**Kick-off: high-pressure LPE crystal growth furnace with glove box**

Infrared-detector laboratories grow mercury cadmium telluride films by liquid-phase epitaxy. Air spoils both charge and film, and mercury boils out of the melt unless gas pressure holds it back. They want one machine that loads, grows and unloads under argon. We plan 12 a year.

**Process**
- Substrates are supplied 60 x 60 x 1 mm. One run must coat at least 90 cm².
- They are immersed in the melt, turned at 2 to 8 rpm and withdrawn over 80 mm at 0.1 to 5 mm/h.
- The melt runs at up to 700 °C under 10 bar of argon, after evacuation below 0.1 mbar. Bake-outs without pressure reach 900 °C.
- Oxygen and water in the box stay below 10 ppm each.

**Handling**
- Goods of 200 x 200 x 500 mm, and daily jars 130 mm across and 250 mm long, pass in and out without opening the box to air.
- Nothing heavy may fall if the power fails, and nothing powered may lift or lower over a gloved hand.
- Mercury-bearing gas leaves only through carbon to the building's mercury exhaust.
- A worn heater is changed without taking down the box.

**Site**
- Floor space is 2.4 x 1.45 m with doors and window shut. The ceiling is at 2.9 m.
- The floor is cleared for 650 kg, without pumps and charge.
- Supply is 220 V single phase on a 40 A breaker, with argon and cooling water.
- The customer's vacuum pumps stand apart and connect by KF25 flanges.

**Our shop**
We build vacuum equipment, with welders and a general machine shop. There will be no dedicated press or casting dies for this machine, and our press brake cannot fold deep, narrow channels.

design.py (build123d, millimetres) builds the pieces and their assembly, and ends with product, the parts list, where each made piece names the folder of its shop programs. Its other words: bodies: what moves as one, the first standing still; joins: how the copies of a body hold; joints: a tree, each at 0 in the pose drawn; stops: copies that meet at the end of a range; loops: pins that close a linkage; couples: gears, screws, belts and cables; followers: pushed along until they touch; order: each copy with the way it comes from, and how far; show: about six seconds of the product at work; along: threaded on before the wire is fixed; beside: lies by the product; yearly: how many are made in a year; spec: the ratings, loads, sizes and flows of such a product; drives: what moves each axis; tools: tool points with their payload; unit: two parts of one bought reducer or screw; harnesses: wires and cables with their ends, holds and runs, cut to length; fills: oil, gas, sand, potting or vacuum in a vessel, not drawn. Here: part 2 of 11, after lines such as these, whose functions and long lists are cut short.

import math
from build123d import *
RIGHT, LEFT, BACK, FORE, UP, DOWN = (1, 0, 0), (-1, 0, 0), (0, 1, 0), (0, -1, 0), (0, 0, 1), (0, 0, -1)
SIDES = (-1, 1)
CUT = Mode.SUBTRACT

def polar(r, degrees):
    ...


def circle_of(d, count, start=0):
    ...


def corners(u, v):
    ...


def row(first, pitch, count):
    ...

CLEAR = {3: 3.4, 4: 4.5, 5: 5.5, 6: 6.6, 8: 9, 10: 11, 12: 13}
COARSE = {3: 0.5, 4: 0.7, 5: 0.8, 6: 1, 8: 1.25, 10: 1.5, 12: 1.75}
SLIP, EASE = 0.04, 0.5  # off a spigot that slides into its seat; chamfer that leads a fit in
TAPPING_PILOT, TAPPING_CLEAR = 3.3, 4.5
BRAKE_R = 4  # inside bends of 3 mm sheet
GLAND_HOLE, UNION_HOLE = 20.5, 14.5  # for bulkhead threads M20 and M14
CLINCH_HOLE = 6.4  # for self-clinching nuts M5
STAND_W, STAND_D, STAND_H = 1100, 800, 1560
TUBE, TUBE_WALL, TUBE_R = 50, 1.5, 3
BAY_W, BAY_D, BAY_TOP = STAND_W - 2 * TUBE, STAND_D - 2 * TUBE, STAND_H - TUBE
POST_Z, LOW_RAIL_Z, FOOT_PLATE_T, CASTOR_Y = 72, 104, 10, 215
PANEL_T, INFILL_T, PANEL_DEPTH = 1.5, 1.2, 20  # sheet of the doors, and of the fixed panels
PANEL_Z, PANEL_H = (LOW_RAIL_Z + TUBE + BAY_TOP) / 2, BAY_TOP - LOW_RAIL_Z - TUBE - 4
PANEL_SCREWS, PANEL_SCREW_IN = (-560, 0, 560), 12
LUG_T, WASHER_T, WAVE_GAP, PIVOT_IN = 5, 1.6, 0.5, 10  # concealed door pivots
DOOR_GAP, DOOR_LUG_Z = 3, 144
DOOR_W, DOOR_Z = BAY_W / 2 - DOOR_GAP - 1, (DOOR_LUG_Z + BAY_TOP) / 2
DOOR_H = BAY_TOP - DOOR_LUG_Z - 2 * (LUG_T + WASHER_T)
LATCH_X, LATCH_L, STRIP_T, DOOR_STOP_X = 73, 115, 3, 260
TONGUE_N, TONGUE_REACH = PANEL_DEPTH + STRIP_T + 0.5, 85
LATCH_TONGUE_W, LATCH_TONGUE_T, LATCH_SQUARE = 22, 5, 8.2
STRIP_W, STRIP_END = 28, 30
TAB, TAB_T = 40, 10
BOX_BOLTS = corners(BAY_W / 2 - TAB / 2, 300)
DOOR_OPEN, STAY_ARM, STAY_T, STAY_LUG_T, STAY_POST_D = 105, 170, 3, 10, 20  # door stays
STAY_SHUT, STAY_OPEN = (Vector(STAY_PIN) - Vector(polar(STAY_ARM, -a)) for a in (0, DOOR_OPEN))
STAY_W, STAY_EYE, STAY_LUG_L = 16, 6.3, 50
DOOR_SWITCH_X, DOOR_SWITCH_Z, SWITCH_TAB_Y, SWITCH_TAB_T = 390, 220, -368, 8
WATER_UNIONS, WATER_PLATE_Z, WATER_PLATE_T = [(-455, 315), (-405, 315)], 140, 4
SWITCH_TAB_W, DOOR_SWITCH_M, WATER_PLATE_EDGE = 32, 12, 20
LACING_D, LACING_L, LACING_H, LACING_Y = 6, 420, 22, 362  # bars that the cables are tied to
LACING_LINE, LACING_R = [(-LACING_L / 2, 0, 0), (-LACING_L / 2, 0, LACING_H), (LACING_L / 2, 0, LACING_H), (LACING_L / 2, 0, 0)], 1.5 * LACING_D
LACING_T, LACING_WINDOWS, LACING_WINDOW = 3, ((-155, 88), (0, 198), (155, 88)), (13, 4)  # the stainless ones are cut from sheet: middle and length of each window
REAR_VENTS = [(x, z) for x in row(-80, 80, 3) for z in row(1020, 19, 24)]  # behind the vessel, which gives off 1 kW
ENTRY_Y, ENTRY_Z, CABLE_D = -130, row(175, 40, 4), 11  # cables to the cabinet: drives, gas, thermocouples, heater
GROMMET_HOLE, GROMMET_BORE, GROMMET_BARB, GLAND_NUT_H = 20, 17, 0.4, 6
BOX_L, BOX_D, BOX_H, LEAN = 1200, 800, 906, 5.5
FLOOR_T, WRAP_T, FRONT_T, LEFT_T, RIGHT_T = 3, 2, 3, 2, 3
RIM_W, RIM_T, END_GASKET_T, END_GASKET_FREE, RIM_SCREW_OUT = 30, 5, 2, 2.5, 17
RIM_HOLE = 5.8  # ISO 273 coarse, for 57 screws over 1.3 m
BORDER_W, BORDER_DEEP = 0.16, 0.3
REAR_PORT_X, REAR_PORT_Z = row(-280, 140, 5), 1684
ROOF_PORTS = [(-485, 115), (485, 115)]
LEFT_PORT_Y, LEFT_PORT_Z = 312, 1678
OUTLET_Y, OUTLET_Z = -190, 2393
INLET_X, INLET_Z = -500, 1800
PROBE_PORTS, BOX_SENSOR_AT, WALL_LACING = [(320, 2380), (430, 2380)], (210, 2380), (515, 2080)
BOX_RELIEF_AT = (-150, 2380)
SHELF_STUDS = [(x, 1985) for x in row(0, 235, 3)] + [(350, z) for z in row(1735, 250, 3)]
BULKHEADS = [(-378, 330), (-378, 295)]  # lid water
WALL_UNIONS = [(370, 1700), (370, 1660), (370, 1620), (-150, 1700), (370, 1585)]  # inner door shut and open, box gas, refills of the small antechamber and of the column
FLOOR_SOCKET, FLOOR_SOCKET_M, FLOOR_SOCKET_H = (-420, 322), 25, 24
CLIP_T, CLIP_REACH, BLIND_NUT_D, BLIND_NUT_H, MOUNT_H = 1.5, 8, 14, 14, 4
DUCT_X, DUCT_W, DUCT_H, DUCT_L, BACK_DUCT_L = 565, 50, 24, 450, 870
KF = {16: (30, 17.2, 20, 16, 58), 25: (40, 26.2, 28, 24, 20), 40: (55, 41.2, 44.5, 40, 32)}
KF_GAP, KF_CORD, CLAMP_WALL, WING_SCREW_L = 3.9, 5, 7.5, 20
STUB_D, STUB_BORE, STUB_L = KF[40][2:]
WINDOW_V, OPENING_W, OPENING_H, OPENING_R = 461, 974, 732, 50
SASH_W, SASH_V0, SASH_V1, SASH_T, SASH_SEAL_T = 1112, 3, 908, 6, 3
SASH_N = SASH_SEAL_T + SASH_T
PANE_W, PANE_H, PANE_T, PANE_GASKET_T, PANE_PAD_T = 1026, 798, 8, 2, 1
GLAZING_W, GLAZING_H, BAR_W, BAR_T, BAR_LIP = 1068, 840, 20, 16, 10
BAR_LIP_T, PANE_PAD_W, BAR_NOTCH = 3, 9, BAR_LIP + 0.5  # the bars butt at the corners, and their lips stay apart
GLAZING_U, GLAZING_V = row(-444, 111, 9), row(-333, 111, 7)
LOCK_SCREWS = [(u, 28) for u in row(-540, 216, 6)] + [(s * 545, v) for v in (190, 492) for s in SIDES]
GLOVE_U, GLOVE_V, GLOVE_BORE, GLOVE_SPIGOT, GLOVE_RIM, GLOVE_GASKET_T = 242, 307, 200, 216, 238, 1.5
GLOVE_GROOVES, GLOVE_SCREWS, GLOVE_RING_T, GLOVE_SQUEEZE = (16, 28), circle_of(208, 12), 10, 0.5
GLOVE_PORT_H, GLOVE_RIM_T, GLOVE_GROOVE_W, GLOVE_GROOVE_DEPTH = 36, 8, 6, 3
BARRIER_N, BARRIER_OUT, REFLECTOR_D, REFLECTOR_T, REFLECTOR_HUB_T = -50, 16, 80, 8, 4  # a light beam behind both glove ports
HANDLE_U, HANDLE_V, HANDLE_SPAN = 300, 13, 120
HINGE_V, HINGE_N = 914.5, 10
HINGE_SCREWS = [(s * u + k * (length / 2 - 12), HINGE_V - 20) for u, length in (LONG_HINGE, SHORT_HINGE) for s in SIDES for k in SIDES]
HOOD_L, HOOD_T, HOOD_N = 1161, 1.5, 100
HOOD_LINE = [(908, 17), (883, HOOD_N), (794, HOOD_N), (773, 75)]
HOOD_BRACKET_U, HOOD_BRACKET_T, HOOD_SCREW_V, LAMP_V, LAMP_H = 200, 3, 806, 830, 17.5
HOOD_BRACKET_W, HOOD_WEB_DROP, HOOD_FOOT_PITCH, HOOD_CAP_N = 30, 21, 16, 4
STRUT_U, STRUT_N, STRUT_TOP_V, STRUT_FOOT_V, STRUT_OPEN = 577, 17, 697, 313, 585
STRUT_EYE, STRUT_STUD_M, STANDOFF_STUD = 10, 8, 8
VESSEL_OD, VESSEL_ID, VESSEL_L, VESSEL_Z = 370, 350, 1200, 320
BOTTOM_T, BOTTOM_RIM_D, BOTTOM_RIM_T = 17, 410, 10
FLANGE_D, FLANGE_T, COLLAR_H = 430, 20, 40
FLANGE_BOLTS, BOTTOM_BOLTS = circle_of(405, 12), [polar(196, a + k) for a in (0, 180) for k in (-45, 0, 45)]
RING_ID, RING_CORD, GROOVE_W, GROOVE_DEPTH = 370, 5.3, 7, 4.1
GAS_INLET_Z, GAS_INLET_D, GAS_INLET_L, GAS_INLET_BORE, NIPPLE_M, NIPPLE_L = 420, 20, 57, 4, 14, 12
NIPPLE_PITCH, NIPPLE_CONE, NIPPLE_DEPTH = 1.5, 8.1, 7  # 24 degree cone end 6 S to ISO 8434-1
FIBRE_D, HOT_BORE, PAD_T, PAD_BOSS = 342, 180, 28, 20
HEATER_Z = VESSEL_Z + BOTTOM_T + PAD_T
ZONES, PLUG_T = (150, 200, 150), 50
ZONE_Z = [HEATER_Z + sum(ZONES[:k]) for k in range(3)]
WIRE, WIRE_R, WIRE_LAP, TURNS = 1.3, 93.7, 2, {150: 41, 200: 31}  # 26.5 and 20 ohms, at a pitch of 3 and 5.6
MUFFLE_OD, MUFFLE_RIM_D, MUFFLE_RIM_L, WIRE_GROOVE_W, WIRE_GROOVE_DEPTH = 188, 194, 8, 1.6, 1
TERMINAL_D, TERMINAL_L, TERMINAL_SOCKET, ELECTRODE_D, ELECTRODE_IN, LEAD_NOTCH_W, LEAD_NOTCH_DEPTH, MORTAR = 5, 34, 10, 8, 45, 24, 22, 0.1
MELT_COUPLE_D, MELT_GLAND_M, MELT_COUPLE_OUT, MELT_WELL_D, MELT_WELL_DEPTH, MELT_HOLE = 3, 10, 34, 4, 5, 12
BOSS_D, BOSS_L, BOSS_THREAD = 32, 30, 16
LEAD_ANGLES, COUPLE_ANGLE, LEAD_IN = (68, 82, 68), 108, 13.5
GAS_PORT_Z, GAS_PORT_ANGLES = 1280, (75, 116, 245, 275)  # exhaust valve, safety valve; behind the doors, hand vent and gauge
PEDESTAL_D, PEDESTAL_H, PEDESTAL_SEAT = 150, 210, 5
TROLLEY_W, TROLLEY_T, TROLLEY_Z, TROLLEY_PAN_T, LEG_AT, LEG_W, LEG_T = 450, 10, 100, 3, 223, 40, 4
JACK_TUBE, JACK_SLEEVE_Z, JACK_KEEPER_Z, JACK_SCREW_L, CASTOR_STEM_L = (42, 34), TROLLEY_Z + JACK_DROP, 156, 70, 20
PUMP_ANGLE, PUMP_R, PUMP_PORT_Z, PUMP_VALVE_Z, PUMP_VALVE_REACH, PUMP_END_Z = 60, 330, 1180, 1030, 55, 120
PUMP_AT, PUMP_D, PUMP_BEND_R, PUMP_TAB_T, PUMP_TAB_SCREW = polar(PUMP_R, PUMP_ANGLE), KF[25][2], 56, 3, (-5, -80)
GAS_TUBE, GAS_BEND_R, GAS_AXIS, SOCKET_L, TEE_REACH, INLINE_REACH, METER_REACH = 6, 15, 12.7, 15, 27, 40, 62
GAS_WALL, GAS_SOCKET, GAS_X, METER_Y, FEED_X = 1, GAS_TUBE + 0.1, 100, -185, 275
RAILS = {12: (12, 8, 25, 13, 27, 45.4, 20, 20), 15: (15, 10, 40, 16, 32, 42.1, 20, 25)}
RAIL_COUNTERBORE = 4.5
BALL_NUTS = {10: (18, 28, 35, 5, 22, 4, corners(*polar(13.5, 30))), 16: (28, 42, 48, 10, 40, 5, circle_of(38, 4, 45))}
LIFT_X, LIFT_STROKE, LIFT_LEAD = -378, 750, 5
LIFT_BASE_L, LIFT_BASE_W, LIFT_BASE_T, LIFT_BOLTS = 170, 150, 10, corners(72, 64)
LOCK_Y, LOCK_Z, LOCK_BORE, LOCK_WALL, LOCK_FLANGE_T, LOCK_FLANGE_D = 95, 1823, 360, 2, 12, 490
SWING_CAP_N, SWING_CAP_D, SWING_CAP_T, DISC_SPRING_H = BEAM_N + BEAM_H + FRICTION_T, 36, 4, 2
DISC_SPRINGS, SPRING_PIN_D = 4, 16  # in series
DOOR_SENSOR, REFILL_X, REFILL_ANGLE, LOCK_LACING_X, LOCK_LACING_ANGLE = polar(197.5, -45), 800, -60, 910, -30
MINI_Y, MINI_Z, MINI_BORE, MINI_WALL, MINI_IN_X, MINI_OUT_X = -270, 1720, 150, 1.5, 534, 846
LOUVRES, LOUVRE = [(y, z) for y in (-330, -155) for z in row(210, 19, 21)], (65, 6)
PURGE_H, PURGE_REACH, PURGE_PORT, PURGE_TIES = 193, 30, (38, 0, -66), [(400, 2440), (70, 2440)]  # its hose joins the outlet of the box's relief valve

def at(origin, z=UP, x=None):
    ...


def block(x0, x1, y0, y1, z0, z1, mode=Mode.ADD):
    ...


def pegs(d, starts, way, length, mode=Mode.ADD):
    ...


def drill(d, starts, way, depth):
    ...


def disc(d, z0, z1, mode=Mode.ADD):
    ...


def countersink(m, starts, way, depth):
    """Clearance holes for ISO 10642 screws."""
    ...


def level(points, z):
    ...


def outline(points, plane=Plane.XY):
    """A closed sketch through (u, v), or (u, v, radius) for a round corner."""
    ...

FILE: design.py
def oblong(w, h, r=0, u=0, v=0):
    return [(u - w / 2, v - h / 2, r), (u + w / 2, v - h / 2, r), (u + w / 2, v + h / 2, r), (u - w / 2, v + h / 2, r)]


def hexagon(flats):
    return circle_of(flats / math.cos(math.pi / 6), 6)


def slab(points, start, end, plane=Plane.XY, mode=Mode.ADD):
    extrude(outline(points, plane.offset(start)), amount=end - start, dir=plane.z_dir, mode=mode)


def turn(profile, mode=Mode.ADD):
    """Revolves (radius, z) about z."""
    revolve(outline(profile, Plane.XZ), Axis.Z, mode=mode)


def steps(start, *lengths):
    """A stepped shaft along z from start: (diameter, z at its end), ..."""
    profile, z = [(0, start)], start
    for d, end in lengths:
        profile, z = profile + [(d / 2, z), (d / 2, end)], end
    turn(profile + [(0, z)])


def threaded(m, tip, shoulder, pitch=None):
    """The (radius, z) of a male thread, from its chamfered tip to the relief at its shoulder."""
    step = math.copysign(pitch or COARSE[m], shoulder - tip)
    root = m / 2 - 0.8 * abs(step)
    return [(root, tip), (m / 2, tip + 0.8 * step), (m / 2, shoulder - 2 * step), (root, shoulder - 2 * step), (root, shoulder)]


def annulus(outer, inner, z0, z1, mode=Mode.ADD):
    turn([(inner / 2, z0), (outer / 2, z0), (outer / 2, z1), (inner / 2, z1)], mode)


def fold(line, t, start, end, plane=Plane.XY, r=None):
    """Sheet of thickness t on the left of a line, bent with the inside radius r."""
    r = r or t
    points = [Vector(*p) for p in line]
    ways = [(b - a).normalized() for a, b in zip(points, points[1:])]
    near, far = [], []
    for p, a, b in zip(points, [ways[0], *ways], [*ways, ways[-1]]):
        side = a.cross(b).Z
        q = p + Vector(-a.Y - b.Y, a.X + b.X) * (t / (1 + a.dot(b)))
        radii = (0, 0) if abs(side) < 1e-6 else (r + t, r) if side > 0 else (r, r + t)
        near.append((p.X, p.Y, radii[0]))
        far.append((q.X, q.Y, radii[1]))
    slab(near + far[::-1], start, end, plane)


ZX = Plane(origin=(0, 0, 0), x_dir=UP, z_dir=BACK)  # sketches in (z, x), extruded along y


def pan(w, h, depth, t, r=None):
    """A sheet on z = 0 with four edges folded up, and relieved corners."""
    relief = (r or t) + t + 0.5
    fold([(-h / 2, depth), (-h / 2, 0), (h / 2, 0), (h / 2, depth)], t, relief - w / 2, w / 2 - relief, Plane.YZ, r)
    fold([(-w / 2, depth), (-w / 2, 0), (w / 2, 0), (w / 2, depth)], t, relief - h / 2, h / 2 - relief, Plane.XZ, r)


def bent_tube(points, d, wall, radius):
    with BuildLine() as path:
        FilletPolyline(*points, radius=radius)
    with BuildSketch(Plane(origin=points[0], z_dir=Vector(points[1]) - Vector(points[0]))) as section:
        Circle(d / 2)
        if wall:
            Circle(d / 2 - wall, mode=CUT)
    sweep(section.sketch, path.wire())


def box_tube(w, h, wall, start, end, plane=Plane.XY):
    slab(oblong(w, h, 2 * wall), start, end, plane)
    slab(oblong(w - 2 * wall, h - 2 * wall, wall), start, end, plane, CUT)


def slots(centres, length, width, start, end, plane=Plane.XY, angle=0):
    with BuildSketch(plane.offset(start)) as sketch:
        with Locations(*centres):
            SlotOverall(length, width, rotation=angle)
    extrude(sketch.sketch, amount=end - start, dir=plane.z_dir, mode=CUT)


def tube_ends(d, centre, ways, reach):
    """Compression ends for a tube, each with its nut and socket; their bores meet at the centre."""
    for way in ways:
        pegs(d + 5, [centre], way, reach)
        slab(hexagon(d + 8), reach - 13, reach, Plane(at(centre, way)))
    for way in ways:
        drill(0.75 * d, [centre], way, reach)
        drill(d, [Vector(centre) + Vector(way) * (reach - SOCKET_L)], way, SOCKET_L)


def seal_groove(face):
    """For the O-ring 365 x 5.3, stretched 1.5% over the inner wall and squeezed 23%."""
    annulus(RING_ID + 0.4 + 2 * GROOVE_W, RING_ID + 0.4, face - GROOVE_DEPTH, face, CUT)


def kf_profile(size, length):
    """A KF flange to ISO 2861 with its face on z = 0 and its tube below."""
    rim, recess, tube, bore, _ = KF[size]
    back = 3 + (rim - tube) / 2 * math.tan(math.radians(15))
    return [(bore / 2, -length), (tube / 2, -length), (tube / 2, -back), (rim / 2, -3), (rim / 2, 0), (recess / 2, 0), (recess / 2, -2.5), (bore / 2, -2.5)]


# ---- Standard parts

FLATS = {3: 5.5, 4: 7, 5: 8, 6: 10, 8: 13, 10: 16, 12: 18, 20: 30}
KEYS = {3: 2.5, 4: 3, 5: 4, 6: 5, 8: 6, 10: 8}
BEARINGS = {608: (8, 22, 7), 6001: (12, 28, 8), 6004: (20, 42, 12)}


def make_cap_screw(m, length):
    head = {3: 5.5, 4: 7, 5: 8.5, 6: 10, 8: 13, 10: 16}[m] / 2
    with BuildPart() as screw:
        turn([(0, -length), (m / 2, -length), (m / 2, 0), (head, 0), (head, 0.9 * m), (head - 0.1 * m, m), (0, m)])
        slab(hexagon(KEYS[m]), 0.45 * m, m, mode=CUT)
    return screw.part


def make_button_screw(m, length):
    head, high = {3: 5.7, 4: 7.6, 5: 9.5, 6: 10.5}[m] / 2, 0.55 * m
    with BuildPart() as screw:
        turn([(0, -length), (m / 2, -length), (m / 2, 0), (head, 0), (head, 0.2 * high), (0.78 * head, 0.65 * high, 0.8 * m), (0.42 * head, high), (0, high)])
        slab(hexagon(0.6 * m), 0.4 * high, high, mode=CUT)
    return screw.part


def make_countersunk_screw(m, length):
    with BuildPart() as screw:
        turn([(0, -length), (m / 2, -length), (m / 2, -0.62 * m), (1.12 * m, 0), (0, 0)])
        slab(hexagon(0.6 * m), -0.44 * m, 0, mode=CUT)
    return screw.part


def make_set_screw(m, length):
    with BuildPart() as screw:
        disc(m, -length, 0)
        slab(hexagon(m / 2), -m / 2, 0, mode=CUT)
    return screw.part


def make_tapping_screw():
    with BuildPart() as screw:
        turn([(0, -9.5), (0.4, -9.5), (2.1, -6.1), (2.1, 0), (4, 0), (4, 2), (2.8, 3.1), (0, 3.1)])
        block(-2, 2, -0.5, 0.5, 1.6, 3.1, CUT)
        block(-0.5, 0.5, -2, 2, 1.6, 3.1, CUT)
    return screw.part


def make_shoulder_screw(d, shoulder, m, thread):
    with BuildPart() as screw:
        steps(-shoulder - thread, (m, -shoulder), (d, 0), (d + 5, 4.5))
        slab(hexagon(d / 2), 2, 4.5, mode=CUT)
    return screw.part


def make_nut(m):
    high = {6: 5.2, 8: 6.8, 12: 10.8}[m]
    with BuildPart() as nut:
        slab(hexagon(FLATS[m]), 0, high)
        disc(m, 0, high, CUT)
    return nut.part


def make_lock_nut(m, d):
    with BuildPart() as nut:
        steps(0, (m + 4, 1), (d, 6))
        disc(m, 0, 6, CUT)
        with PolarLocations(d / 2, 4):
            Box(3, 3, 12, mode=CUT)
    return nut.part


def make_ring(outer, inner, high):
    """Washers, bushes, flat gaskets and plain lengths of tube."""
    with BuildPart() as ring:
        annulus(outer, inner, 0, high)
    return ring.part


def make_pin(d, length):
    with BuildPart() as pin:
        disc(d, 0, length)
    return pin.part


def make_weld_pin():
    """Its foot is welded to the sheet, tight all round."""
    with BuildPart() as stud:
        steps(-1, (25, 0), (6, 15))
    return stud.part


def make_o_ring(bore, cord):
    with BuildPart() as ring:
        Torus((bore + cord) / 2, cord / 2)
    return ring.part


def make_inner_ring(number):
    bore, outer, wide = BEARINGS[number]
    return make_ring(bore + 0.32 * (outer - bore), bore, wide)


def make_outer_ring(number):
    bore, outer, wide = BEARINGS[number]
    return make_ring(outer, bore + 0.32 * (outer - bore) + 0.5, wide)


def make_coupling(d, length, low_bore, high_bore):
    with BuildPart() as coupling:
        steps(0, (d, length / 3), (d - 2, 2 * length / 3), (d, length))
        disc(low_bore, 0, length / 2, CUT)
        disc(high_bore, length / 2, length, CUT)
        drill(5, [(d / 2 - 5, -d / 2, z) for z in (length / 6, 5 * length / 6)], BACK, d / 2 - 3)  # clamp screws
    return coupling.part


def rail_holes(size, length):
    pitch = RAILS[size][2]
    count = length // pitch
    return row(-pitch * (count - 1) / 2, pitch, count)


def rail_section(size, play):
    wide, high = RAILS[size][0] / 2 + play, RAILS[size][1]
    half = [(wide, 0), (wide, 0.45 * high), (wide - 1.1, 0.58 * high), (wide - 1.1, 0.68 * high), (wide, 0.8 * high), (wide, high + play)]
    return half + [(-u, v) for u, v in half[::-1]]


def make_rail(size, length):
    holes = [(x, 0, RAILS[size][1]) for x in rail_holes(size, length)]
    with BuildPart() as rail:
        slab(rail_section(size, 0), -length / 2, length / 2, Plane.YZ)
        drill(3.5, holes, DOWN, RAILS[size][1])
        drill(6, holes, DOWN, RAIL_COUNTERBORE)
    return rail.part


def make_carriage(size):
    high, wide, long, along, across = RAILS[size][3:]
    with BuildPart() as carriage:
        block(7 - long / 2, long / 2 - 7, -wide / 2, wide / 2, 3.5, high)
        block(-long / 2, long / 2, 0.5 - wide / 2, wide / 2 - 0.5, 3.5, high - 0.6)  # end caps with wipers
        slab(rail_section(size, 0.05), -long, long, Plane.YZ, CUT)
        drill(3, level(corners(along / 2, across / 2), high), DOWN, 4)
    return carriage.part


def make_ball_nut(size):
    body, length, flange, thick, flats, screw, holes = BALL_NUTS[size]
    with BuildPart() as nut:
        steps(thick - length, (body - SLIP, 0), (flange, thick))
        block(-flange, flange, -flats / 2, flats / 2, -length, thick, Mode.INTERSECT)
        disc(size + 0.2, -length, thick, CUT)
        drill(CLEAR[screw], holes, UP, thick)
    return nut.part


def make_proximity_switch():
    with BuildPart() as switch:
        steps(0, (8, 30), (6, 36))
    return switch.part


def make_kf_stub(size=40, length=None):
    with BuildPart() as stub:
        turn(kf_profile(size, length or KF[size][4]))
    return stub.part


def make_kf_blank(socket=0):
    with BuildPart() as blank:
        turn([(0, -5), (20, -5), (27.5, -3), (27.5, 0), (20.6, 0), (20.6, -2.5), (0, -2.5)])
        if socket:
            steps(-35, (28, -4), (socket, KF_GAP + STUB_L + 6))
            drill(4, level(circle_of(16, 3), KF_GAP + STUB_L + 6), DOWN, 12)
    return blank.part


def make_gas_probe():
    with BuildPart() as probe:
        add(make_kf_blank())
        steps(-92, (12, -80), (40, -16), (26, -4), (16, 45))
    return probe.part


def make_box_relief_valve():
    """Straight on the box's wall, with no valve between. It passes 20 L/s either way, against 7 from a stuck refill valve
    and 4 to the pump."""
    with BuildPart() as valve:
        add(make_kf_stub(40, 24))
        steps(-110, (38, -80), (70, -24))
        pegs(22, [PURGE_PORT], LEFT, 10)
        disc(32, -110, -24, CUT)
        drill(10, [PURGE_PORT], LEFT, PURGE_PORT[0])
    return valve.part


def make_centring_ring(size):
    lip = KF[size][1] - 0.2
    with BuildPart() as ring:
        annulus(lip, KF[size][3], -2, KF_GAP + 2)
        annulus(lip + 2, KF[size][3], 0, KF_GAP)
        with Locations((0, 0, KF_GAP / 2)):
            Torus((lip + 1 + KF_CORD) / 2, KF_CORD / 2)
    return ring.part


def make_disc_springs():
    """Four DIN 2093 A 31.5 in series, each pressed from 2.45 to 2 high, about 3350 N; 0.1 of wear takes 5% off."""
    rim, eye, t = 15.75, 8.15, 1.75
    section = [(rim, 0), (rim, t), (eye + 0.3, DISC_SPRING_H), (eye, DISC_SPRING_H), (eye, DISC_SPRING_H - t), (rim - 0.3, 0)]
    with BuildPart() as stack:
        for k in range(DISC_SPRINGS):
            turn([(r, k * DISC_SPRING_H + (DISC_SPRING_H - z if k % 2 else z)) for r, z in section])
    return stack.part


def clamp_half(outer, tapped):
    """Leaves the half of a clamp ring at +y, with its hinge at -x and its lug for the wing screw at +x."""
    block(outer - 3, outer + 14, -9, 9, -8, 8)
    pegs(12, [(-outer - 3, 0, -8)], UP, 16)
    block(0, outer + 14, -1, 1, -12, 12, CUT)
    block(-2 * outer, 2 * outer, -2 * outer, 0, -12, 12, CUT)
    screw = (outer + 8, 9, 0)
    if tapped:
        drill(6, [screw], FORE, 9)
    else:
        pegs(6, [screw], FORE, WING_SCREW_L)
        pegs(11, [screw], BACK, 8)
        slab(oblong(10, 26, 3, 18), screw[0] - 1.5, screw[0] + 1.5, Plane.YZ)


def make_kf_clamp(size, tapped):
    rim, bore = KF[size][0] / 2, KF[size][2] / 2 + 1.25
    outer, mouth = rim + CLAMP_WALL, 4.97 + 0.268 * (rim - bore)
    with BuildPart() as clamp:
        turn([(outer, -8), (bore, -8), (bore, -mouth), (rim + 1, -4.7), (rim + 1, 4.7), (bore, mouth), (bore, 8), (outer, 8)])
        clamp_half(outer, tapped)
    return clamp.part


def make_boss():
    """Weld boss, tapped M16 x 1.5; what is screwed in brings its own ring, which seals on the face (ISO 9974)."""
    return make_ring(BOSS_D, BOSS_THREAD, BOSS_L)


def make_gland(cable):
    with BuildPart() as gland:
        turn([(0, -12), (10, -12), (10, 18), (7, 24), (0, 24)])
        slab(hexagon(24), 0, 4)
        slab(hexagon(24), 9, 18)
        disc(cable, -12, 24, CUT)
    return gland.part


def make_gland_nut():
    with BuildPart() as nut:
        slab(hexagon(26), 0, GLAND_NUT_H)
        disc(20, 0, GLAND_NUT_H, CUT)
    return nut.part


def make_grommet():
    """Its head lies on z = 0, and four fingers catch behind the sheet."""
    bore, hole, catch = GROMMET_BORE / 2, GROMMET_HOLE / 2, -PANEL_T - 0.1
    with BuildPart() as grommet:
        turn([(bore, 2), (hole + 2, 2), (hole + 2, 0), (hole - 0.1, 0), (hole - 0.1, catch), (hole + GROMMET_BARB, catch), (hole - 0.5, -8), (bore, -8)])
        for w, h in ((1.5, hole + 1), (hole + 1, 1.5)):
            block(-w, w, -h, h, -8, 0, CUT)
    return grommet.part


def clip_eye(d):
    return -d / 2 - CLIP_REACH, 0, d / 2 + CLIP_T


def make_p_clip(d, m):
    """About its screw; the bundle runs along y."""
    x, _, z = clip_eye(d)
    with BuildPart() as clip:
        pegs(d + 2 * CLIP_T, [(x, -6, z)], BACK, 12)
        slab([(x, -6), (6, -6, 4), (6, 6, 4), (x, 6)], 0, 2 * CLIP_T)
        drill(d, [(x, -6, z)], BACK, 12)
        disc(CLEAR[m], 0, 2 * CLIP_T, CUT)
    return clip.part


def make_tie_mount():
    """The cable runs along y."""
    with BuildPart() as mount:
        slab(oblong(19, 19, 2), 0, 1.2)
        block(-2.5, 2.5, -5, 5, 0, MOUNT_H)
        block(-2.5, 2.5, -2.5, 2.5, 1.2, MOUNT_H - 1, CUT)
    return mount.part


def make_earth_stud():
    with BuildPart() as stud:
        steps(0, (14, 3), (6, 16))
    return stud.part


def make_clinch_nut():
    with BuildPart() as nut:
        steps(-0.9, (CLINCH_HOLE, 0), (8.7, 2))
        disc(5, -0.9, 2, CUT)
    return nut.part


def make_conduit_elbow():
    with BuildPart() as elbow:
        bent_tube([(0, 0, -12), (0, 0, 26), (34, 0, 26)], 20, 3, 16)
        slab(hexagon(27), 0, 5)
        disc(14, 0, 5, CUT)
        pegs(28, [(24, 0, 26)], RIGHT, 20)
        drill(14, [(24, 0, 26)], RIGHT, 20)
    return elbow.part


# ---- Stand


def make_post():
    holes = [PANEL_Z + z - POST_Z for z in PANEL_SCREWS]
    with BuildPart() as post:
        box_tube(TUBE, TUBE, TUBE_WALL, 0, BAY_TOP - POST_Z)
        for s in SIDES:  # two rows in each of two faces, so that the post serves any corner
            drill(TAPPING_PILOT, [(s * 13, 0, z) for z in holes], BACK, TUBE)
            drill(TAPPING_PILOT, [(0, s * 13, z) for z in holes], RIGHT, TUBE)
    return post.part


def make_top_rail(length):
    """Mitred at both ends; its long side faces -y."""
    with BuildPart() as rail:
        box_tube(TUBE, TUBE, TUBE_WALL, -length / 2, length / 2, Plane.YZ)
        for s in SIDES:
            slab([(s * (length / 2 + 1), -TUBE / 2 - 1), (s * (length / 2 + 1), TUBE / 2 + 1), (s * (length / 2 - TUBE - 1), TUBE / 2 + 1)], -TUBE, TUBE, mode=CUT)
        drill(4, [(0, 0, 0)], DOWN, TUBE)  # vent
    return rail.part


def make_low_rail(length):
    with BuildPart() as rail:
        box_tube(TUBE, TUBE, TUBE_WALL, -length / 2, length / 2, Plane.YZ)
        drill(14, [(s * CASTOR_Y, 0, 0) for s in SIDES], DOWN, TUBE)  # vents, and room for the castors' stems
    return rail.part


def make_foot_plate():
    with BuildPart() as plate:
        slab(oblong(TUBE, TUBE, TUBE_R), -FOOT_PLATE_T, 0)
        disc(12, -FOOT_PLATE_T, 0, CUT)
    return plate.part


def make_box_tab():
    with BuildPart() as tab:
        slab(oblong(TAB, TAB), -TAB_T, 0)
        disc(7, -TAB_T, 0, CUT)
    return tab.part


def make_pivot_lug(front):
    """Tapped M5 at its origin; front is its reach toward the door's face."""
    with BuildPart() as lug:
        block(-PIVOT_IN - DOOR_GAP, PIVOT_IN + DOOR_GAP, -front, 10, 0, LUG_T)
        disc(5, 0, LUG_T, CUT)
    return lug.part


def make_stand_panel(width, entries=()):
    with BuildPart() as panel:
        pan(width, PANEL_H, PANEL_DEPTH, INFILL_T)
        drill(TAPPING_CLEAR, [(-width / 2, v, 12) for v in PANEL_SCREWS], RIGHT, width)
        for z in entries:
            drill(GROMMET_HOLE, [(ENTRY_Y, PANEL_Z - z)], UP, INFILL_T)
    return panel.part


def make_rear_panel():
    with BuildPart() as panel:
        add(make_stand_panel(BAY_W))
        slots([(x, z - PANEL_Z) for x, z in REAR_VENTS], *LOUVRE, 0, INFILL_T)
    return panel.part


def make_door(width, height, hinge_side, latch_u, latch_l, stay_side):
    with BuildPart() as door:
        pan(width, height, PANEL_DEPTH, PANEL_T)
        drill(6.3, [(hinge_side * (width / 2 - PIVOT_IN), -height / 2, PIVOT_IN)], BACK, height)
        drill(CLINCH_HOLE, [(hinge_side * (width / 2 - PIVOT_IN - STAY_ARM), stay_side * height / 2, PIVOT_IN)], (0, -stay_side, 0), PANEL_T)
        if latch_l:
            drill(22.5, [(latch_u, 0)], UP, PANEL_T)
            drill(CLEAR[4], [(latch_u, s * (latch_l / 2 - 12)) for s in SIDES], UP, PANEL_T)
    return door.part


def make_stand_door(side):
    """The right one has the latch."""
    return make_door(DOOR_W, DOOR_H, side, LATCH_X - DOOR_W / 2 - 1, LATCH_L if side > 0 else 0, -1)


def make_door_strip():
    """On the left door's edge."""
    with BuildPart() as strip:
        block(-STRIP_W / 2, STRIP_W / 2, 0, STRIP_T, STRIP_END - DOOR_H / 2, DOOR_H / 2 - STRIP_END)
    return strip.part


def make_door_stay():
    """From its pivot on the door along x; the end of its slot stops the open door."""
    near, far = STAY_SHUT.length - 6, STAY_OPEN.length + 3
    with BuildPart() as stay:
        slab(oblong(far + STAY_W - 1, STAY_W, STAY_W / 2 - 1, (far - 1) / 2), 0, STAY_T)
        disc(STAY_EYE, 0, STAY_T, CUT)
        slots([((near + far) / 2, 0)], far - near, STAY_EYE, 0, STAY_T)
    return stay.part


def make_stay_lug():
    with BuildPart() as lug:
        slab(oblong(STAY_LUG_L, STAY_W, 2), -STAY_LUG_T, 0)
        disc(5, -STAY_LUG_T, 0, CUT)
    return lug.part


def make_switch_tab():
    """Tapped M12 x 1. The switch is set in it with threadlocker, so that it cannot be defeated by hand."""
    half, post = SWITCH_TAB_W / 2, BAY_W / 2 - DOOR_SWITCH_X
    with BuildPart() as tab:
        slab([(-half, -half, 5), (post, -half), (post, half), (-half, half, 5)], 0, SWITCH_TAB_T)
        disc(DOOR_SWITCH_M, 0, SWITCH_TAB_T, CUT)
    return tab.part


def make_door_switch():
    """It senses the right door, which locks the left one."""
    with BuildPart() as switch:
        steps(0, (10.5, 4), (DOOR_SWITCH_M, 46), (10.5, 60))
    return switch.part


def make_lacing_bar():
    with BuildPart() as bar:
        bent_tube(LACING_LINE, LACING_D, 0, LACING_R)
    return bar.part


def make_lacing_strip():
    """Its edge is stitch-welded on a wall or along a tube."""
    high = LACING_H + LACING_D / 2
    with BuildPart() as strip:
        slab([(-LACING_L / 2, 0), (LACING_L / 2, 0), (LACING_L / 2, high, LACING_R), (-LACING_L / 2, high, LACING_R)], -LACING_T / 2, LACING_T / 2, Plane.XZ)
        for u, long in LACING_WINDOWS:
            slab(oblong(long, *LACING_WINDOW, u, high / 2), -LACING_T, LACING_T, Plane.XZ, CUT)
    return strip.part


def make_water_plate():
    (left, y), (right, _), edge = *WATER_UNIONS, WATER_PLATE_EDGE
    with BuildPart() as plate:
        slab([(left - edge, y - edge, 5), (right + edge, y - edge, 5), (right + edge, BAY_D / 2), (left - edge, BAY_D / 2)], -WATER_PLATE_T, 0)
        drill(UNION_HOLE, WATER_UNIONS, DOWN, WATER_PLATE_T)
    return plate.part


def make_flow_switch():
    with BuildPart() as switch:
        steps(-22, (11, -16), (14, 0), (24, 60), (13, 74))
        slab(hexagon(27), 0, 8)
        block(0, 24, -9, 9, 16, 54)  # reed contact
        pegs(12, [(24, 0, 44)], RIGHT, 10)
        disc(6, -22, 74, CUT)
    return switch.part


def make_latch_case(length):
    with BuildPart() as case:
        slab(oblong(29, length, 3), -5, 0)
        disc(22, 0, 18)
        disc(16.2, -5, 18, CUT)
        slab(oblong(18, length - 32, 2), -5, -4.5, mode=CUT)
        drill(4, [(0, s * (length / 2 - 12)) for s in SIDES], DOWN, 4.6)
    return case.part


def make_latch_barrel():
    with BuildPart() as barrel:
        disc(16, -5, TONGUE_N)
        slab(oblong(8, 8), TONGUE_N, TONGUE_N + 2.5)
        block(-1, 1, -5, 5, -5, 0, CUT)  # keyway
        drill(5, [(0, 0, TONGUE_N + 2.5)], DOWN, 11)
    return barrel.part


def make_latch_tongue(reach):
    with BuildPart() as tongue:
        slab(oblong(reach + LATCH_TONGUE_W / 2, LATCH_TONGUE_W, 5, reach / 2 - LATCH_TONGUE_W / 4), 0, LATCH_TONGUE_T)
        slab(oblong(LATCH_SQUARE, LATCH_SQUARE), 0, LATCH_TONGUE_T, mode=CUT)
    return tongue.part


def make_levelling_foot():
    with BuildPart() as foot:
        turn([(0, 0), (29, 0), (29, 10), (26, 14), (13, 38), (6, 38), (6, 110), (0, 110)])
        slab(hexagon(19), 38, 46)
    return foot.part


WHEEL_D, WHEEL_W = 75, 25
STAND_CASTOR_H, STAND_TRAIL, TROLLEY_TRAIL = LOW_RAIL_Z - FOOT_PLATE_T, 6, 36


def make_stand_castor():
    """Braked swivel fork with a threaded stem; the floor is z = 0."""
    with BuildPart() as fork:
        slab([(-30, 22, 6), (22, 22, 6), (24, 84), (-30, 84)], -17, 17, Plane.XZ)
        block(-40, 40, -14, 14, 0, 80, CUT)
        steps(84, (56, 90), (46, STAND_CASTOR_H), (12, STAND_CASTOR_H + 20))
        fold([(-28, 84), (-50, 84), (-64, 68), (-84, 64)], 3, -14, 14, Plane.XZ)  # pedal
        fold([(-44, 83), (-56, 96), (-72, 98)], 3, -9, 9, Plane.XZ)  # release
        pegs(8, [(-STAND_TRAIL, -19, WHEEL_D / 2)], BACK, 38)
    return fork.part


def make_trolley_castor():
    with BuildPart() as fork:
        slab([(-TROLLEY_TRAIL - 13, 34, 7), (-TROLLEY_TRAIL + 2, 23, 7), (16, 92), (-14, 92)], -17, 17, Plane.XZ)
        block(-80, 40, -14, 14, 0, 86, CUT)
        steps(92, (44, TROLLEY_Z), (12, TROLLEY_Z + CASTOR_STEM_L))
        slab(hexagon(6), TROLLEY_Z + CASTOR_STEM_L - 6, TROLLEY_Z + CASTOR_STEM_L, mode=CUT)
        pegs(8, [(-TROLLEY_TRAIL, -19, WHEEL_D / 2)], BACK, 38)
    return fork.part


def make_wheel(d=WHEEL_D):
    half = WHEEL_W / 2
    with BuildPart() as wheel:
        turn([(4.05, -half - 1), (10, -half - 1), (12, 3 - half), (d / 2 - 11, 3 - half), (d / 2 - 9, -half), (d / 2, -half, 6),
              (d / 2, half, 6), (d / 2 - 9, half), (d / 2 - 11, half - 3), (12, half - 3), (10, half + 1), (4.05, half + 1)])
    return wheel.part


# ---- Glove box shell; z = 0 is the underside of its floor

COS_LEAN, SIN_LEAN = polar(1, LEAN)
FRONT = at((0, -BOX_D / 2, STAND_H), (0, -COS_LEAN, SIN_LEAN))


def on_front(v, n):
    """The y and z in the box of a place on its front."""
    return v * SIN_LEAN - n * COS_LEAN - BOX_D / 2, v * COS_LEAN + n * SIN_LEAN


def box_section(grow, r=0):
    def front(z):
        return (z * SIN_LEAN - grow) / COS_LEAN - BOX_D / 2, z, r
    return [front(-grow), (BOX_D / 2 + grow, -grow, r), (BOX_D / 2 + grow, BOX_H + grow, r), front(BOX_H + grow)]


def rim_screws():
    line = box_section(RIM_SCREW_OUT)
    return [(a[0] + (b[0] - a[0]) * k / n, a[1] + (b[1] - a[1]) * k / n) for a, b, n in zip(line, line[1:] + line[:1], (14, 15, 13, 15)) for k in range(n)]


def make_box_floor():
    with BuildPart() as floor:
        slab(oblong(BOX_L, BOX_D), 0, FLOOR_T)
        disc(VESSEL_ID, 0, FLOOR_T, CUT)
        drill(BLIND_NUT_D, BOX_BOLTS + [(LIFT_X + x, y) for x, y in LIFT_BOLTS], UP, FLOOR_T)
        drill(UNION_HOLE, BULKHEADS, UP, FLOOR_T)
        drill(FLOOR_SOCKET_M + 0.5, [FLOOR_SOCKET], UP, FLOOR_T)
    return floor.part

def make_box_wrap():
    """Back wall and roof; the welded box is hoisted by slings through its open ends."""
    roof_front = (BOX_H * SIN_LEAN + FRONT_T) / COS_LEAN - BOX_D / 2
    with BuildPart() as wrap:
        fold([(BOX_D / 2, FLOOR_T), (BOX_D / 2, BOX_H), (roof_front, BOX_H)], WRAP_T, -BOX_L / 2, BOX_L / 2, Plane.YZ)
        drill(STUB_D, [(x, BOX_D / 2, REAR_PORT_Z - STAND_H) for x in REAR_PORT_X] + [(x, BOX_D / 2, z - STAND_H) for x, z in [(INLET_X, INLET_Z), *PROBE_PORTS, BOX_RELIEF_AT]], FORE, WRAP_T)
        drill(STUB_D, level(ROOF_PORTS, BOX_H), DOWN, WRAP_T)
        drill(6, [(x, BOX_D / 2, z - STAND_H) for x, z in SHELF_STUDS], FORE, WRAP_T)
        drill(BOSS_D, [(BOX_SENSOR_AT[0], BOX_D / 2, BOX_SENSOR_AT[1] - STAND_H)], FORE, WRAP_T)
    return wrap.part


def make_box_front():
    with BuildPart() as front:
        block(-BOX_L / 2, BOX_L / 2, (FLOOR_T + FRONT_T * SIN_LEAN) / COS_LEAN, BOX_H / COS_LEAN, -FRONT_T, 0)
        slab(oblong(OPENING_W, OPENING_H, OPENING_R, v=WINDOW_V), -FRONT_T, 0, mode=CUT)
        drill(BLIND_NUT_D, LOCK_SCREWS, DOWN, FRONT_T)  # blind nuts stand through these, and the sash is screwed down on them
    return front.part


def make_end_ring(thick, inside, hole, strut):
    with BuildPart() as ring:
        slab(box_section(RIM_W, 5), -thick / 2, thick / 2, Plane.YZ)
        slab(box_section(inside), -thick, thick, Plane.YZ, CUT)
        drill(hole, [(-thick, y, z) for y, z in rim_screws()], RIGHT, 2 * thick)
        drill(strut, [(-thick, *on_front(STRUT_FOOT_V, STRUT_N))], RIGHT, 2 * thick)
    return ring.part


def make_end_flange():
    return make_end_ring(RIM_T, -FLOOR_T, 5, 6)


def make_end_gasket():
    """Of 40 Shore A; the screws squeeze it by a fifth."""
    return make_end_ring(END_GASKET_FREE, 0, CLEAR[5], CLEAR[6])


def end_wall(start, end):
    slab(box_section(RIM_W, 5), start, end, Plane.YZ)
    drill(RIM_HOLE, [(start, y, z) for y, z in rim_screws()], RIGHT, end - start)
    drill(CLEAR[6], [(start, *on_front(STRUT_FOOT_V, STRUT_N))], RIGHT, end - start)  # room for the standoff's stud


def make_left_sheet():
    with BuildPart() as sheet:
        end_wall(-LEFT_T, 0)
        with BuildSketch(Plane.YZ.offset(-LEFT_T)):  # the border line, inside the ring of screws
            Polygon(*[p[:2] for p in box_section(BORDER_W / 2)], align=None)
            Polygon(*[p[:2] for p in box_section(-BORDER_W / 2)], align=None, mode=CUT)
        extrude(amount=BORDER_DEEP, mode=CUT)
        drill(STUB_D, [(0, LEFT_PORT_Y, LEFT_PORT_Z - STAND_H)], LEFT, LEFT_T)
    return sheet.part


def make_right_sheet():
    with BuildPart() as sheet:
        end_wall(0, RIGHT_T)
        drill(BOSS_D, [(0, *on_front(GLOVE_V, BARRIER_N))], RIGHT, RIGHT_T)
        drill(LOCK_BORE + 2 * LOCK_WALL, [(0, LOCK_Y, LOCK_Z - STAND_H)], RIGHT, RIGHT_T)
        drill(MINI_BORE + 2 * MINI_WALL, [(0, MINI_Y, MINI_Z - STAND_H)], RIGHT, RIGHT_T)
        drill(STUB_D, [(0, OUTLET_Y, OUTLET_Z - STAND_H)], RIGHT, RIGHT_T)
        drill(UNION_HOLE, [(0, y, z - STAND_H) for y, z in WALL_UNIONS], RIGHT, RIGHT_T)
        drill(CLEAR[8], [(0, LOCK_Y + DOOR_SENSOR[0], LOCK_Z + DOOR_SENSOR[1] - STAND_H)], RIGHT, RIGHT_T)
    return sheet.part


def make_duct(length):
    with BuildPart() as duct:
        fold([(DUCT_W / 2, 0), (DUCT_W / 2, DUCT_H), (-DUCT_W / 2, DUCT_H), (-DUCT_W / 2, 0)], 1, 0, length, Plane.XZ)
        drill(10, [(0, y, DUCT_H) for y in (-90, 90 - length)], DOWN, 1)
    return duct.part


def make_blind_nut():
    with BuildPart() as nut:
        disc(BLIND_NUT_D, 0, BLIND_NUT_H)
        disc(6, 0, 11, CUT)
    return nut.part


def make_bulkhead_fitting(hose):
    with BuildPart() as fitting:
        steps(-22, (11, -16), (14, 0), (13, 14))
        slab(hexagon(19), 0, 5)
        disc(hose, -22, 14, CUT)
    return fitting.part


def make_floor_feedthrough():
    with BuildPart() as feedthrough:
        steps(-FLOOR_SOCKET_H, (23, -12), (FLOOR_SOCKET_M, 0), (23, FLOOR_SOCKET_H))
        slab(hexagon(32), 0, 6)
        for z in (-FLOOR_SOCKET_H, FLOOR_SOCKET_H - 12):
            annulus(20, 17, z, z + 12, CUT)
    return feedthrough.part


def make_glove_barrier():
    """Its beam crosses both ports' axes, where any sleeve that reaches into the box breaks it."""
    with BuildPart() as barrier:
        steps(-BOSS_L - 15, (14, -14), (BOSS_THREAD, 0), (12, BARRIER_OUT))
        slab(hexagon(22), 0, 5)
    return barrier.part


def make_reflector():
    with BuildPart() as reflector:
        annulus(REFLECTOR_D, CLEAR[6], 0, REFLECTOR_T)
        disc(13, REFLECTOR_HUB_T, REFLECTOR_T, CUT)
    return reflector.part


def make_port_plug():
    with BuildPart() as plug:
        steps(-22, (STUB_BORE - 1, -19), (STUB_BORE + 1, 0), (50, 2))
    return plug.part


def make_box_filter():
    with BuildPart() as canister:
        steps(-20, (STUB_BORE - 1, -17), (STUB_BORE + 0.2, 0), (100, 8), (94, 74), (100, 82))
        disc(34, -20, 70, CUT)
    return canister.part


# ---- Window, in the axes of the box's front


def make_sash():
    glazing = [(u, WINDOW_V + s * (GLAZING_H - BAR_W) / 2) for u in GLAZING_U for s in SIDES] + [(s * (GLAZING_W - BAR_W) / 2, WINDOW_V + v) for v in SIDE_BAR_SCREWS for s in SIDES]
    with BuildPart() as sash:
        slab(oblong(SASH_W, SASH_V1 - SASH_V0, 5, v=(SASH_V0 + SASH_V1) / 2), 0, SASH_T)
        slab(oblong(OPENING_W, OPENING_H, OPENING_R, v=WINDOW_V), 0, SASH_T, mode=CUT)
        drill(5, glazing + HINGE_SCREWS, UP, SASH_T)
        drill(CLEAR[6], LOCK_SCREWS, UP, SASH_T)
        countersink(5, HANDLE_SCREWS, UP, SASH_T)
    return sash.part


SIDE_BAR_SCREWS = [(BAR_W - GLAZING_H) / 2, *GLAZING_V, (GLAZING_H - BAR_W) / 2]
HANDLE_SCREWS = [(s * HANDLE_U + k * HANDLE_SPAN / 2, HANDLE_V) for s in SIDES for k in SIDES]
TOP_BAR_V = WINDOW_V + (GLAZING_H - BAR_W) / 2
HOOD_FOOT_U = [s * HOOD_BRACKET_U + k * HOOD_FOOT_PITCH / 2 for s in SIDES for k in SIDES]


def make_window_gasket(inside, outside, thick):
    """A flat ring that runs round the opening."""
    with BuildPart() as gasket:
        slab(oblong(OPENING_W + 2 * outside, OPENING_H + 2 * outside, OPENING_R + outside), 0, thick)
        slab(oblong(OPENING_W + 2 * inside, OPENING_H + 2 * inside, OPENING_R + inside), 0, thick, mode=CUT)
    return gasket.part


def make_pane():
    with BuildPart() as pane:
        slab(oblong(PANE_W, PANE_H, 5), 0, PANE_T)
        drill(GLOVE_SPIGOT + 1, [(s * GLOVE_U, GLOVE_V - WINDOW_V) for s in SIDES], UP, PANE_T)
    return pane.part


def make_pane_pad():
    with BuildPart() as pad:
        slab(oblong(PANE_W, PANE_H, 5), 0, PANE_PAD_T)
        slab(oblong(PANE_W - 2 * PANE_PAD_W, PANE_H - 2 * PANE_PAD_W, 2), 0, PANE_PAD_T, mode=CUT)
    return pad.part


def make_glazing_bar(length, screws, notch, tapped=()):
    """Its lip reaches over the pane at +y, and is notched at the corners."""
    half, under = BAR_W / 2, PANE_GASKET_T + PANE_T + PANE_PAD_T
    with BuildPart() as bar:
        slab([(-half, 0), (half, 0), (half, under), (half + BAR_LIP, under), (half + BAR_LIP, under + BAR_LIP_T), (half, under + BAR_LIP_T), (half, BAR_T), (-half, BAR_T)], -length / 2, length / 2, Plane.YZ)
        drill(CLEAR[5], [(u, 0) for u in screws], UP, BAR_T)
        if tapped:
            drill(4, [(u, 0) for u in tapped], UP, BAR_T)
        for s in SIDES:
            block(s * length / 2, s * (length / 2 - notch), half, half + BAR_LIP, 0, BAR_T, CUT)
    return bar.part


def make_glove_port():
    """z = 0 is the underside of its rim; its spigot passes through the pane."""
    end = 0.5 - PANE_T - 2 * GLOVE_GASKET_T
    with BuildPart() as port:
        annulus(GLOVE_SPIGOT, GLOVE_BORE, end, GLOVE_PORT_H)
        annulus(GLOVE_RIM, GLOVE_BORE, 0, GLOVE_RIM_T)
        for z in GLOVE_GROOVES:
            annulus(GLOVE_SPIGOT, GLOVE_SPIGOT - 2 * GLOVE_GROOVE_DEPTH, z - GLOVE_GROOVE_W / 2, z + GLOVE_GROOVE_W / 2, CUT)
        drill(4, level(GLOVE_SCREWS, end), UP, 14)
    return port.part


def make_glove_port_ring():
    with BuildPart() as ring:
        annulus(GLOVE_RIM, GLOVE_BORE, -GLOVE_RING_T, 0)
        drill(CLEAR[4], GLOVE_SCREWS, DOWN, GLOVE_RING_T)
    return ring.part


def make_window_handle():
    half = HANDLE_SPAN / 2
    with BuildPart() as handle:
        bent_tube([(-half, 0, 0), (-half, 0, 32), (-half, -32, 32), (half, -32, 32), (half, 0, 32), (half, 0, 0)], 9, 0, 12)
        drill(5, [(-half, 0), (half, 0)], UP, 16)
    return handle.part


def make_hinge_roof_leaf(length):
    """About its pin, which lies along x; the leaf lies on the roof."""
    drop = BOX_H - on_front(HINGE_V, HINGE_N)[1]
    with BuildPart() as leaf:
        block(-length / 2, length / 2, 0, 42, drop, drop + 2)
        pegs(8, [(-length / 2, 0, 0)], RIGHT, length)
        block(-length / 4 - 0.1, length / 4 + 0.1, -5, 5, -6, 5, CUT)
        pegs(4, [(-length / 2, 0, 0)], RIGHT, length)
    return leaf.part


def make_hinge_sash_leaf(length):
    with BuildPart() as leaf:
        block(-length / 2, length / 2, -30, -7, -1, 1)
        block(-length / 4, length / 4, -7, 0, -1, 1)
        pegs(8, [(-length / 4, 0, 0)], RIGHT, length / 2)
        drill(4.1, [(-length / 2, 0, 0)], RIGHT, length)
        drill(CLEAR[5], [(s * (length / 2 - 12), -20, -1) for s in SIDES], UP, 2)
    return leaf.part


def make_hood():
    with BuildPart() as hood:
        fold(HOOD_LINE, HOOD_T, -HOOD_L / 2, HOOD_L / 2, Plane.YZ)
        drill(CLEAR[4], [(s * HOOD_BRACKET_U, HOOD_SCREW_V, HOOD_N) for s in SIDES], DOWN, HOOD_T)
    return hood.part


def make_hood_cap():
    with BuildPart() as cap:
        slab([(HOOD_LINE[0][0], HOOD_CAP_N), HOOD_LINE[0], (*HOOD_LINE[1], 3), (*HOOD_LINE[2], 3), HOOD_LINE[3], (HOOD_LINE[3][0], HOOD_CAP_N)], -HOOD_T / 2, HOOD_T / 2, Plane.YZ)
    return cap.part


def make_hood_bracket():
    foot, top, web = SASH_N + BAR_T, HOOD_N - HOOD_T - HOOD_BRACKET_T, TOP_BAR_V - HOOD_WEB_DROP
    with BuildPart() as bracket:
        fold([(HOOD_SCREW_V - 8, top), (web, top), (web, foot), (TOP_BAR_V + 9, foot)], HOOD_BRACKET_T, -HOOD_BRACKET_W / 2, HOOD_BRACKET_W / 2, Plane.YZ, BRAKE_R)
        drill(CLEAR[4], [(s * HOOD_FOOT_PITCH / 2, TOP_BAR_V, foot) for s in SIDES], UP, HOOD_BRACKET_T)
        drill(4, [(0, HOOD_SCREW_V, top), (0, LAMP_V, top)], UP, HOOD_BRACKET_T)
    return bracket.part


def make_lamp():
    with BuildPart() as lamp:
        slab([(-12, 0), (12, 0), (12, LAMP_H, 5), (-12, LAMP_H, 5)], -450, 450, Plane.YZ)
        drill(CLEAR[4], [(s * HOOD_BRACKET_U, 0) for s in SIDES], UP, LAMP_H)
    return lamp.part


STRUT_BODY = 332


def make_strut_tube():
    """Its eye lies along x at the origin, the tube along z."""
    with BuildPart() as tube:
        turn([(0, 6), (4.5, 6), (4.5, 18), (9, 18, 3), (9, STRUT_BODY, 2), (4.05, STRUT_BODY), (4.05, STRUT_BODY - 12), (7.5, STRUT_BODY - 12), (7.5, 26), (0, 26)])
        pegs(16, [(0.1 - STRUT_EYE / 2, 0, 0)], RIGHT, STRUT_EYE - 0.2)
        drill(8.1, [(-STRUT_EYE, 0, 0)], RIGHT, 2 * STRUT_EYE)
    return tube.part


def make_strut_rod():
    piston = STRUT_OPEN - STRUT_BODY + 12
    with BuildPart() as rod:
        steps(6, (9, 24), (8, piston), (14.8, piston + 10))
        pegs(16, [(0.1 - STRUT_EYE / 2, 0, 0)], RIGHT, STRUT_EYE - 0.2)
        drill(8.1, [(-STRUT_EYE, 0, 0)], RIGHT, 2 * STRUT_EYE)
    return rod.part


UPPER_SPACER = STRUT_U - STRUT_EYE / 2 - GLAZING_W / 2


def make_standoff(length, stud, m=6):
    with BuildPart() as standoff:
        slab(hexagon(13), 0, length)
        disc(m, -stud, 0)
        disc(6, length - 12, length, CUT)
    return standoff.part


def make_side_glazing_bar():
    """Tapped for a gas spring near both ends, so that it serves on either side."""
    with BuildPart() as bar:
        add(make_glazing_bar(GLAZING_H, SIDE_BAR_SCREWS, BAR_W))
        drill(STRUT_STUD_M, [(s * (STRUT_TOP_V - WINDOW_V), -BAR_W / 2, STRUT_N - SASH_N) for s in SIDES], BACK, 15)
    return bar.part


# ---- Pressure vessel, heater and trolley

LEADS = [(a, z) for a, z0, length in zip(LEAD_ANGLES, ZONE_Z, ZONES) for z in (z0 + LEAD_IN, z0 + length - LEAD_IN)]
COUPLES = [(COUPLE_ANGLE, z0 + length / 2) for z0, length in zip(ZONE_Z, ZONES)]
GAS_PORTS = [(a, GAS_PORT_Z) for a in GAS_PORT_ANGLES]
WINDING_OD = 2 * WIRE_R + WIRE
FIBRE_BORE, COUPLE_HOLE = MUFFLE_RIM_D + 4 * MORTAR, 7
CRUCIBLE_Z = HEATER_Z + PAD_BOSS + PEDESTAL_H - PEDESTAL_SEAT


def make_collar():
    """One stands on the box's floor and takes the lid; one hangs below it and takes the vessel."""
    with BuildPart() as collar:
        annulus(VESSEL_OD, VESSEL_ID, 0, COLLAR_H)
        annulus(FLANGE_D, VESSEL_ID, COLLAR_H - FLANGE_T, COLLAR_H)
        seal_groove(COLLAR_H)
        drill(10, level(FLANGE_BOLTS, COLLAR_H), DOWN, FLANGE_T)
    return collar.part


def make_vessel_shell():
    with BuildPart() as shell:
        annulus(VESSEL_OD, VESSEL_ID, BOTTOM_T, VESSEL_L - FLANGE_T)
        for angle, z in LEADS + COUPLES + GAS_PORTS:
            drill(BOSS_D, [(0, 0, z - VESSEL_Z)], (*polar(1, angle), 0), VESSEL_OD)
        drill(GAS_INLET_D, [(0, 0, GAS_INLET_Z - VESSEL_Z)], RIGHT, VESSEL_OD)
        drill(PUMP_D, [(0, 0, PUMP_PORT_Z - VESSEL_Z)], (*polar(1, PUMP_ANGLE), 0), VESSEL_OD)
    return shell.part


def make_vessel_flange():
    """The vessel is hoisted by three eye bolts M10 in its bolt holes."""
    with BuildPart() as flange:
        annulus(FLANGE_D, VESSEL_ID, 0, FLANGE_T)
        drill(CLEAR[10], FLANGE_BOLTS, UP, FLANGE_T)
    return flange.part


def make_vessel_bottom():
    """A flat end for 16.3 bar (C 0.2, 138 MPa). At the design pressure: 92 MPa in its middle, and 186 in the shell's foot, whose weld goes right through."""
    with BuildPart() as bottom:
        steps(0, (BOTTOM_RIM_D, BOTTOM_RIM_T), (VESSEL_OD, BOTTOM_T))
        drill(CLEAR[8], BOTTOM_BOLTS, UP, BOTTOM_RIM_T)
        disc(MELT_GLAND_M, 0, BOTTOM_T, CUT)
    return bottom.part


NIPPLE_CONE_L = (NIPPLE_CONE - GAS_SOCKET) / 2 / math.tan(math.radians(12))


def make_gas_inlet():
    """The union nut drives a cutting ring into the nipple's cone, which swages it on to the feed line."""
    shoulder, floor, r = GAS_INLET_L - NIPPLE_L, GAS_INLET_L - NIPPLE_DEPTH, GAS_SOCKET / 2
    with BuildPart() as inlet:
        turn([(0, GAS_INLET_L), *threaded(NIPPLE_M, GAS_INLET_L, shoulder, NIPPLE_PITCH), (GAS_INLET_D / 2, shoulder), (GAS_INLET_D / 2, 0), (0, 0)])
        disc(GAS_INLET_BORE, 0, GAS_INLET_L, CUT)
        turn([(0, floor), (r, floor), (r, GAS_INLET_L - NIPPLE_CONE_L), (NIPPLE_CONE / 2, GAS_INLET_L), (0, GAS_INLET_L)], CUT)
    return inlet.part


def make_union_nut():
    """With its cutting ring; z = 0 is the nipple's tip."""
    r = GAS_TUBE / 2
    with BuildPart() as nut:
        slab(hexagon(17), -8, 8)
        disc(NIPPLE_M, -8, 2, CUT)
        turn([(r, -NIPPLE_CONE_L), (GAS_SOCKET / 2, -NIPPLE_CONE_L), (NIPPLE_CONE / 2, 0), (NIPPLE_CONE / 2, 2), (r, 2)])
        disc(GAS_TUBE, 0, 8, CUT)
    return nut.part
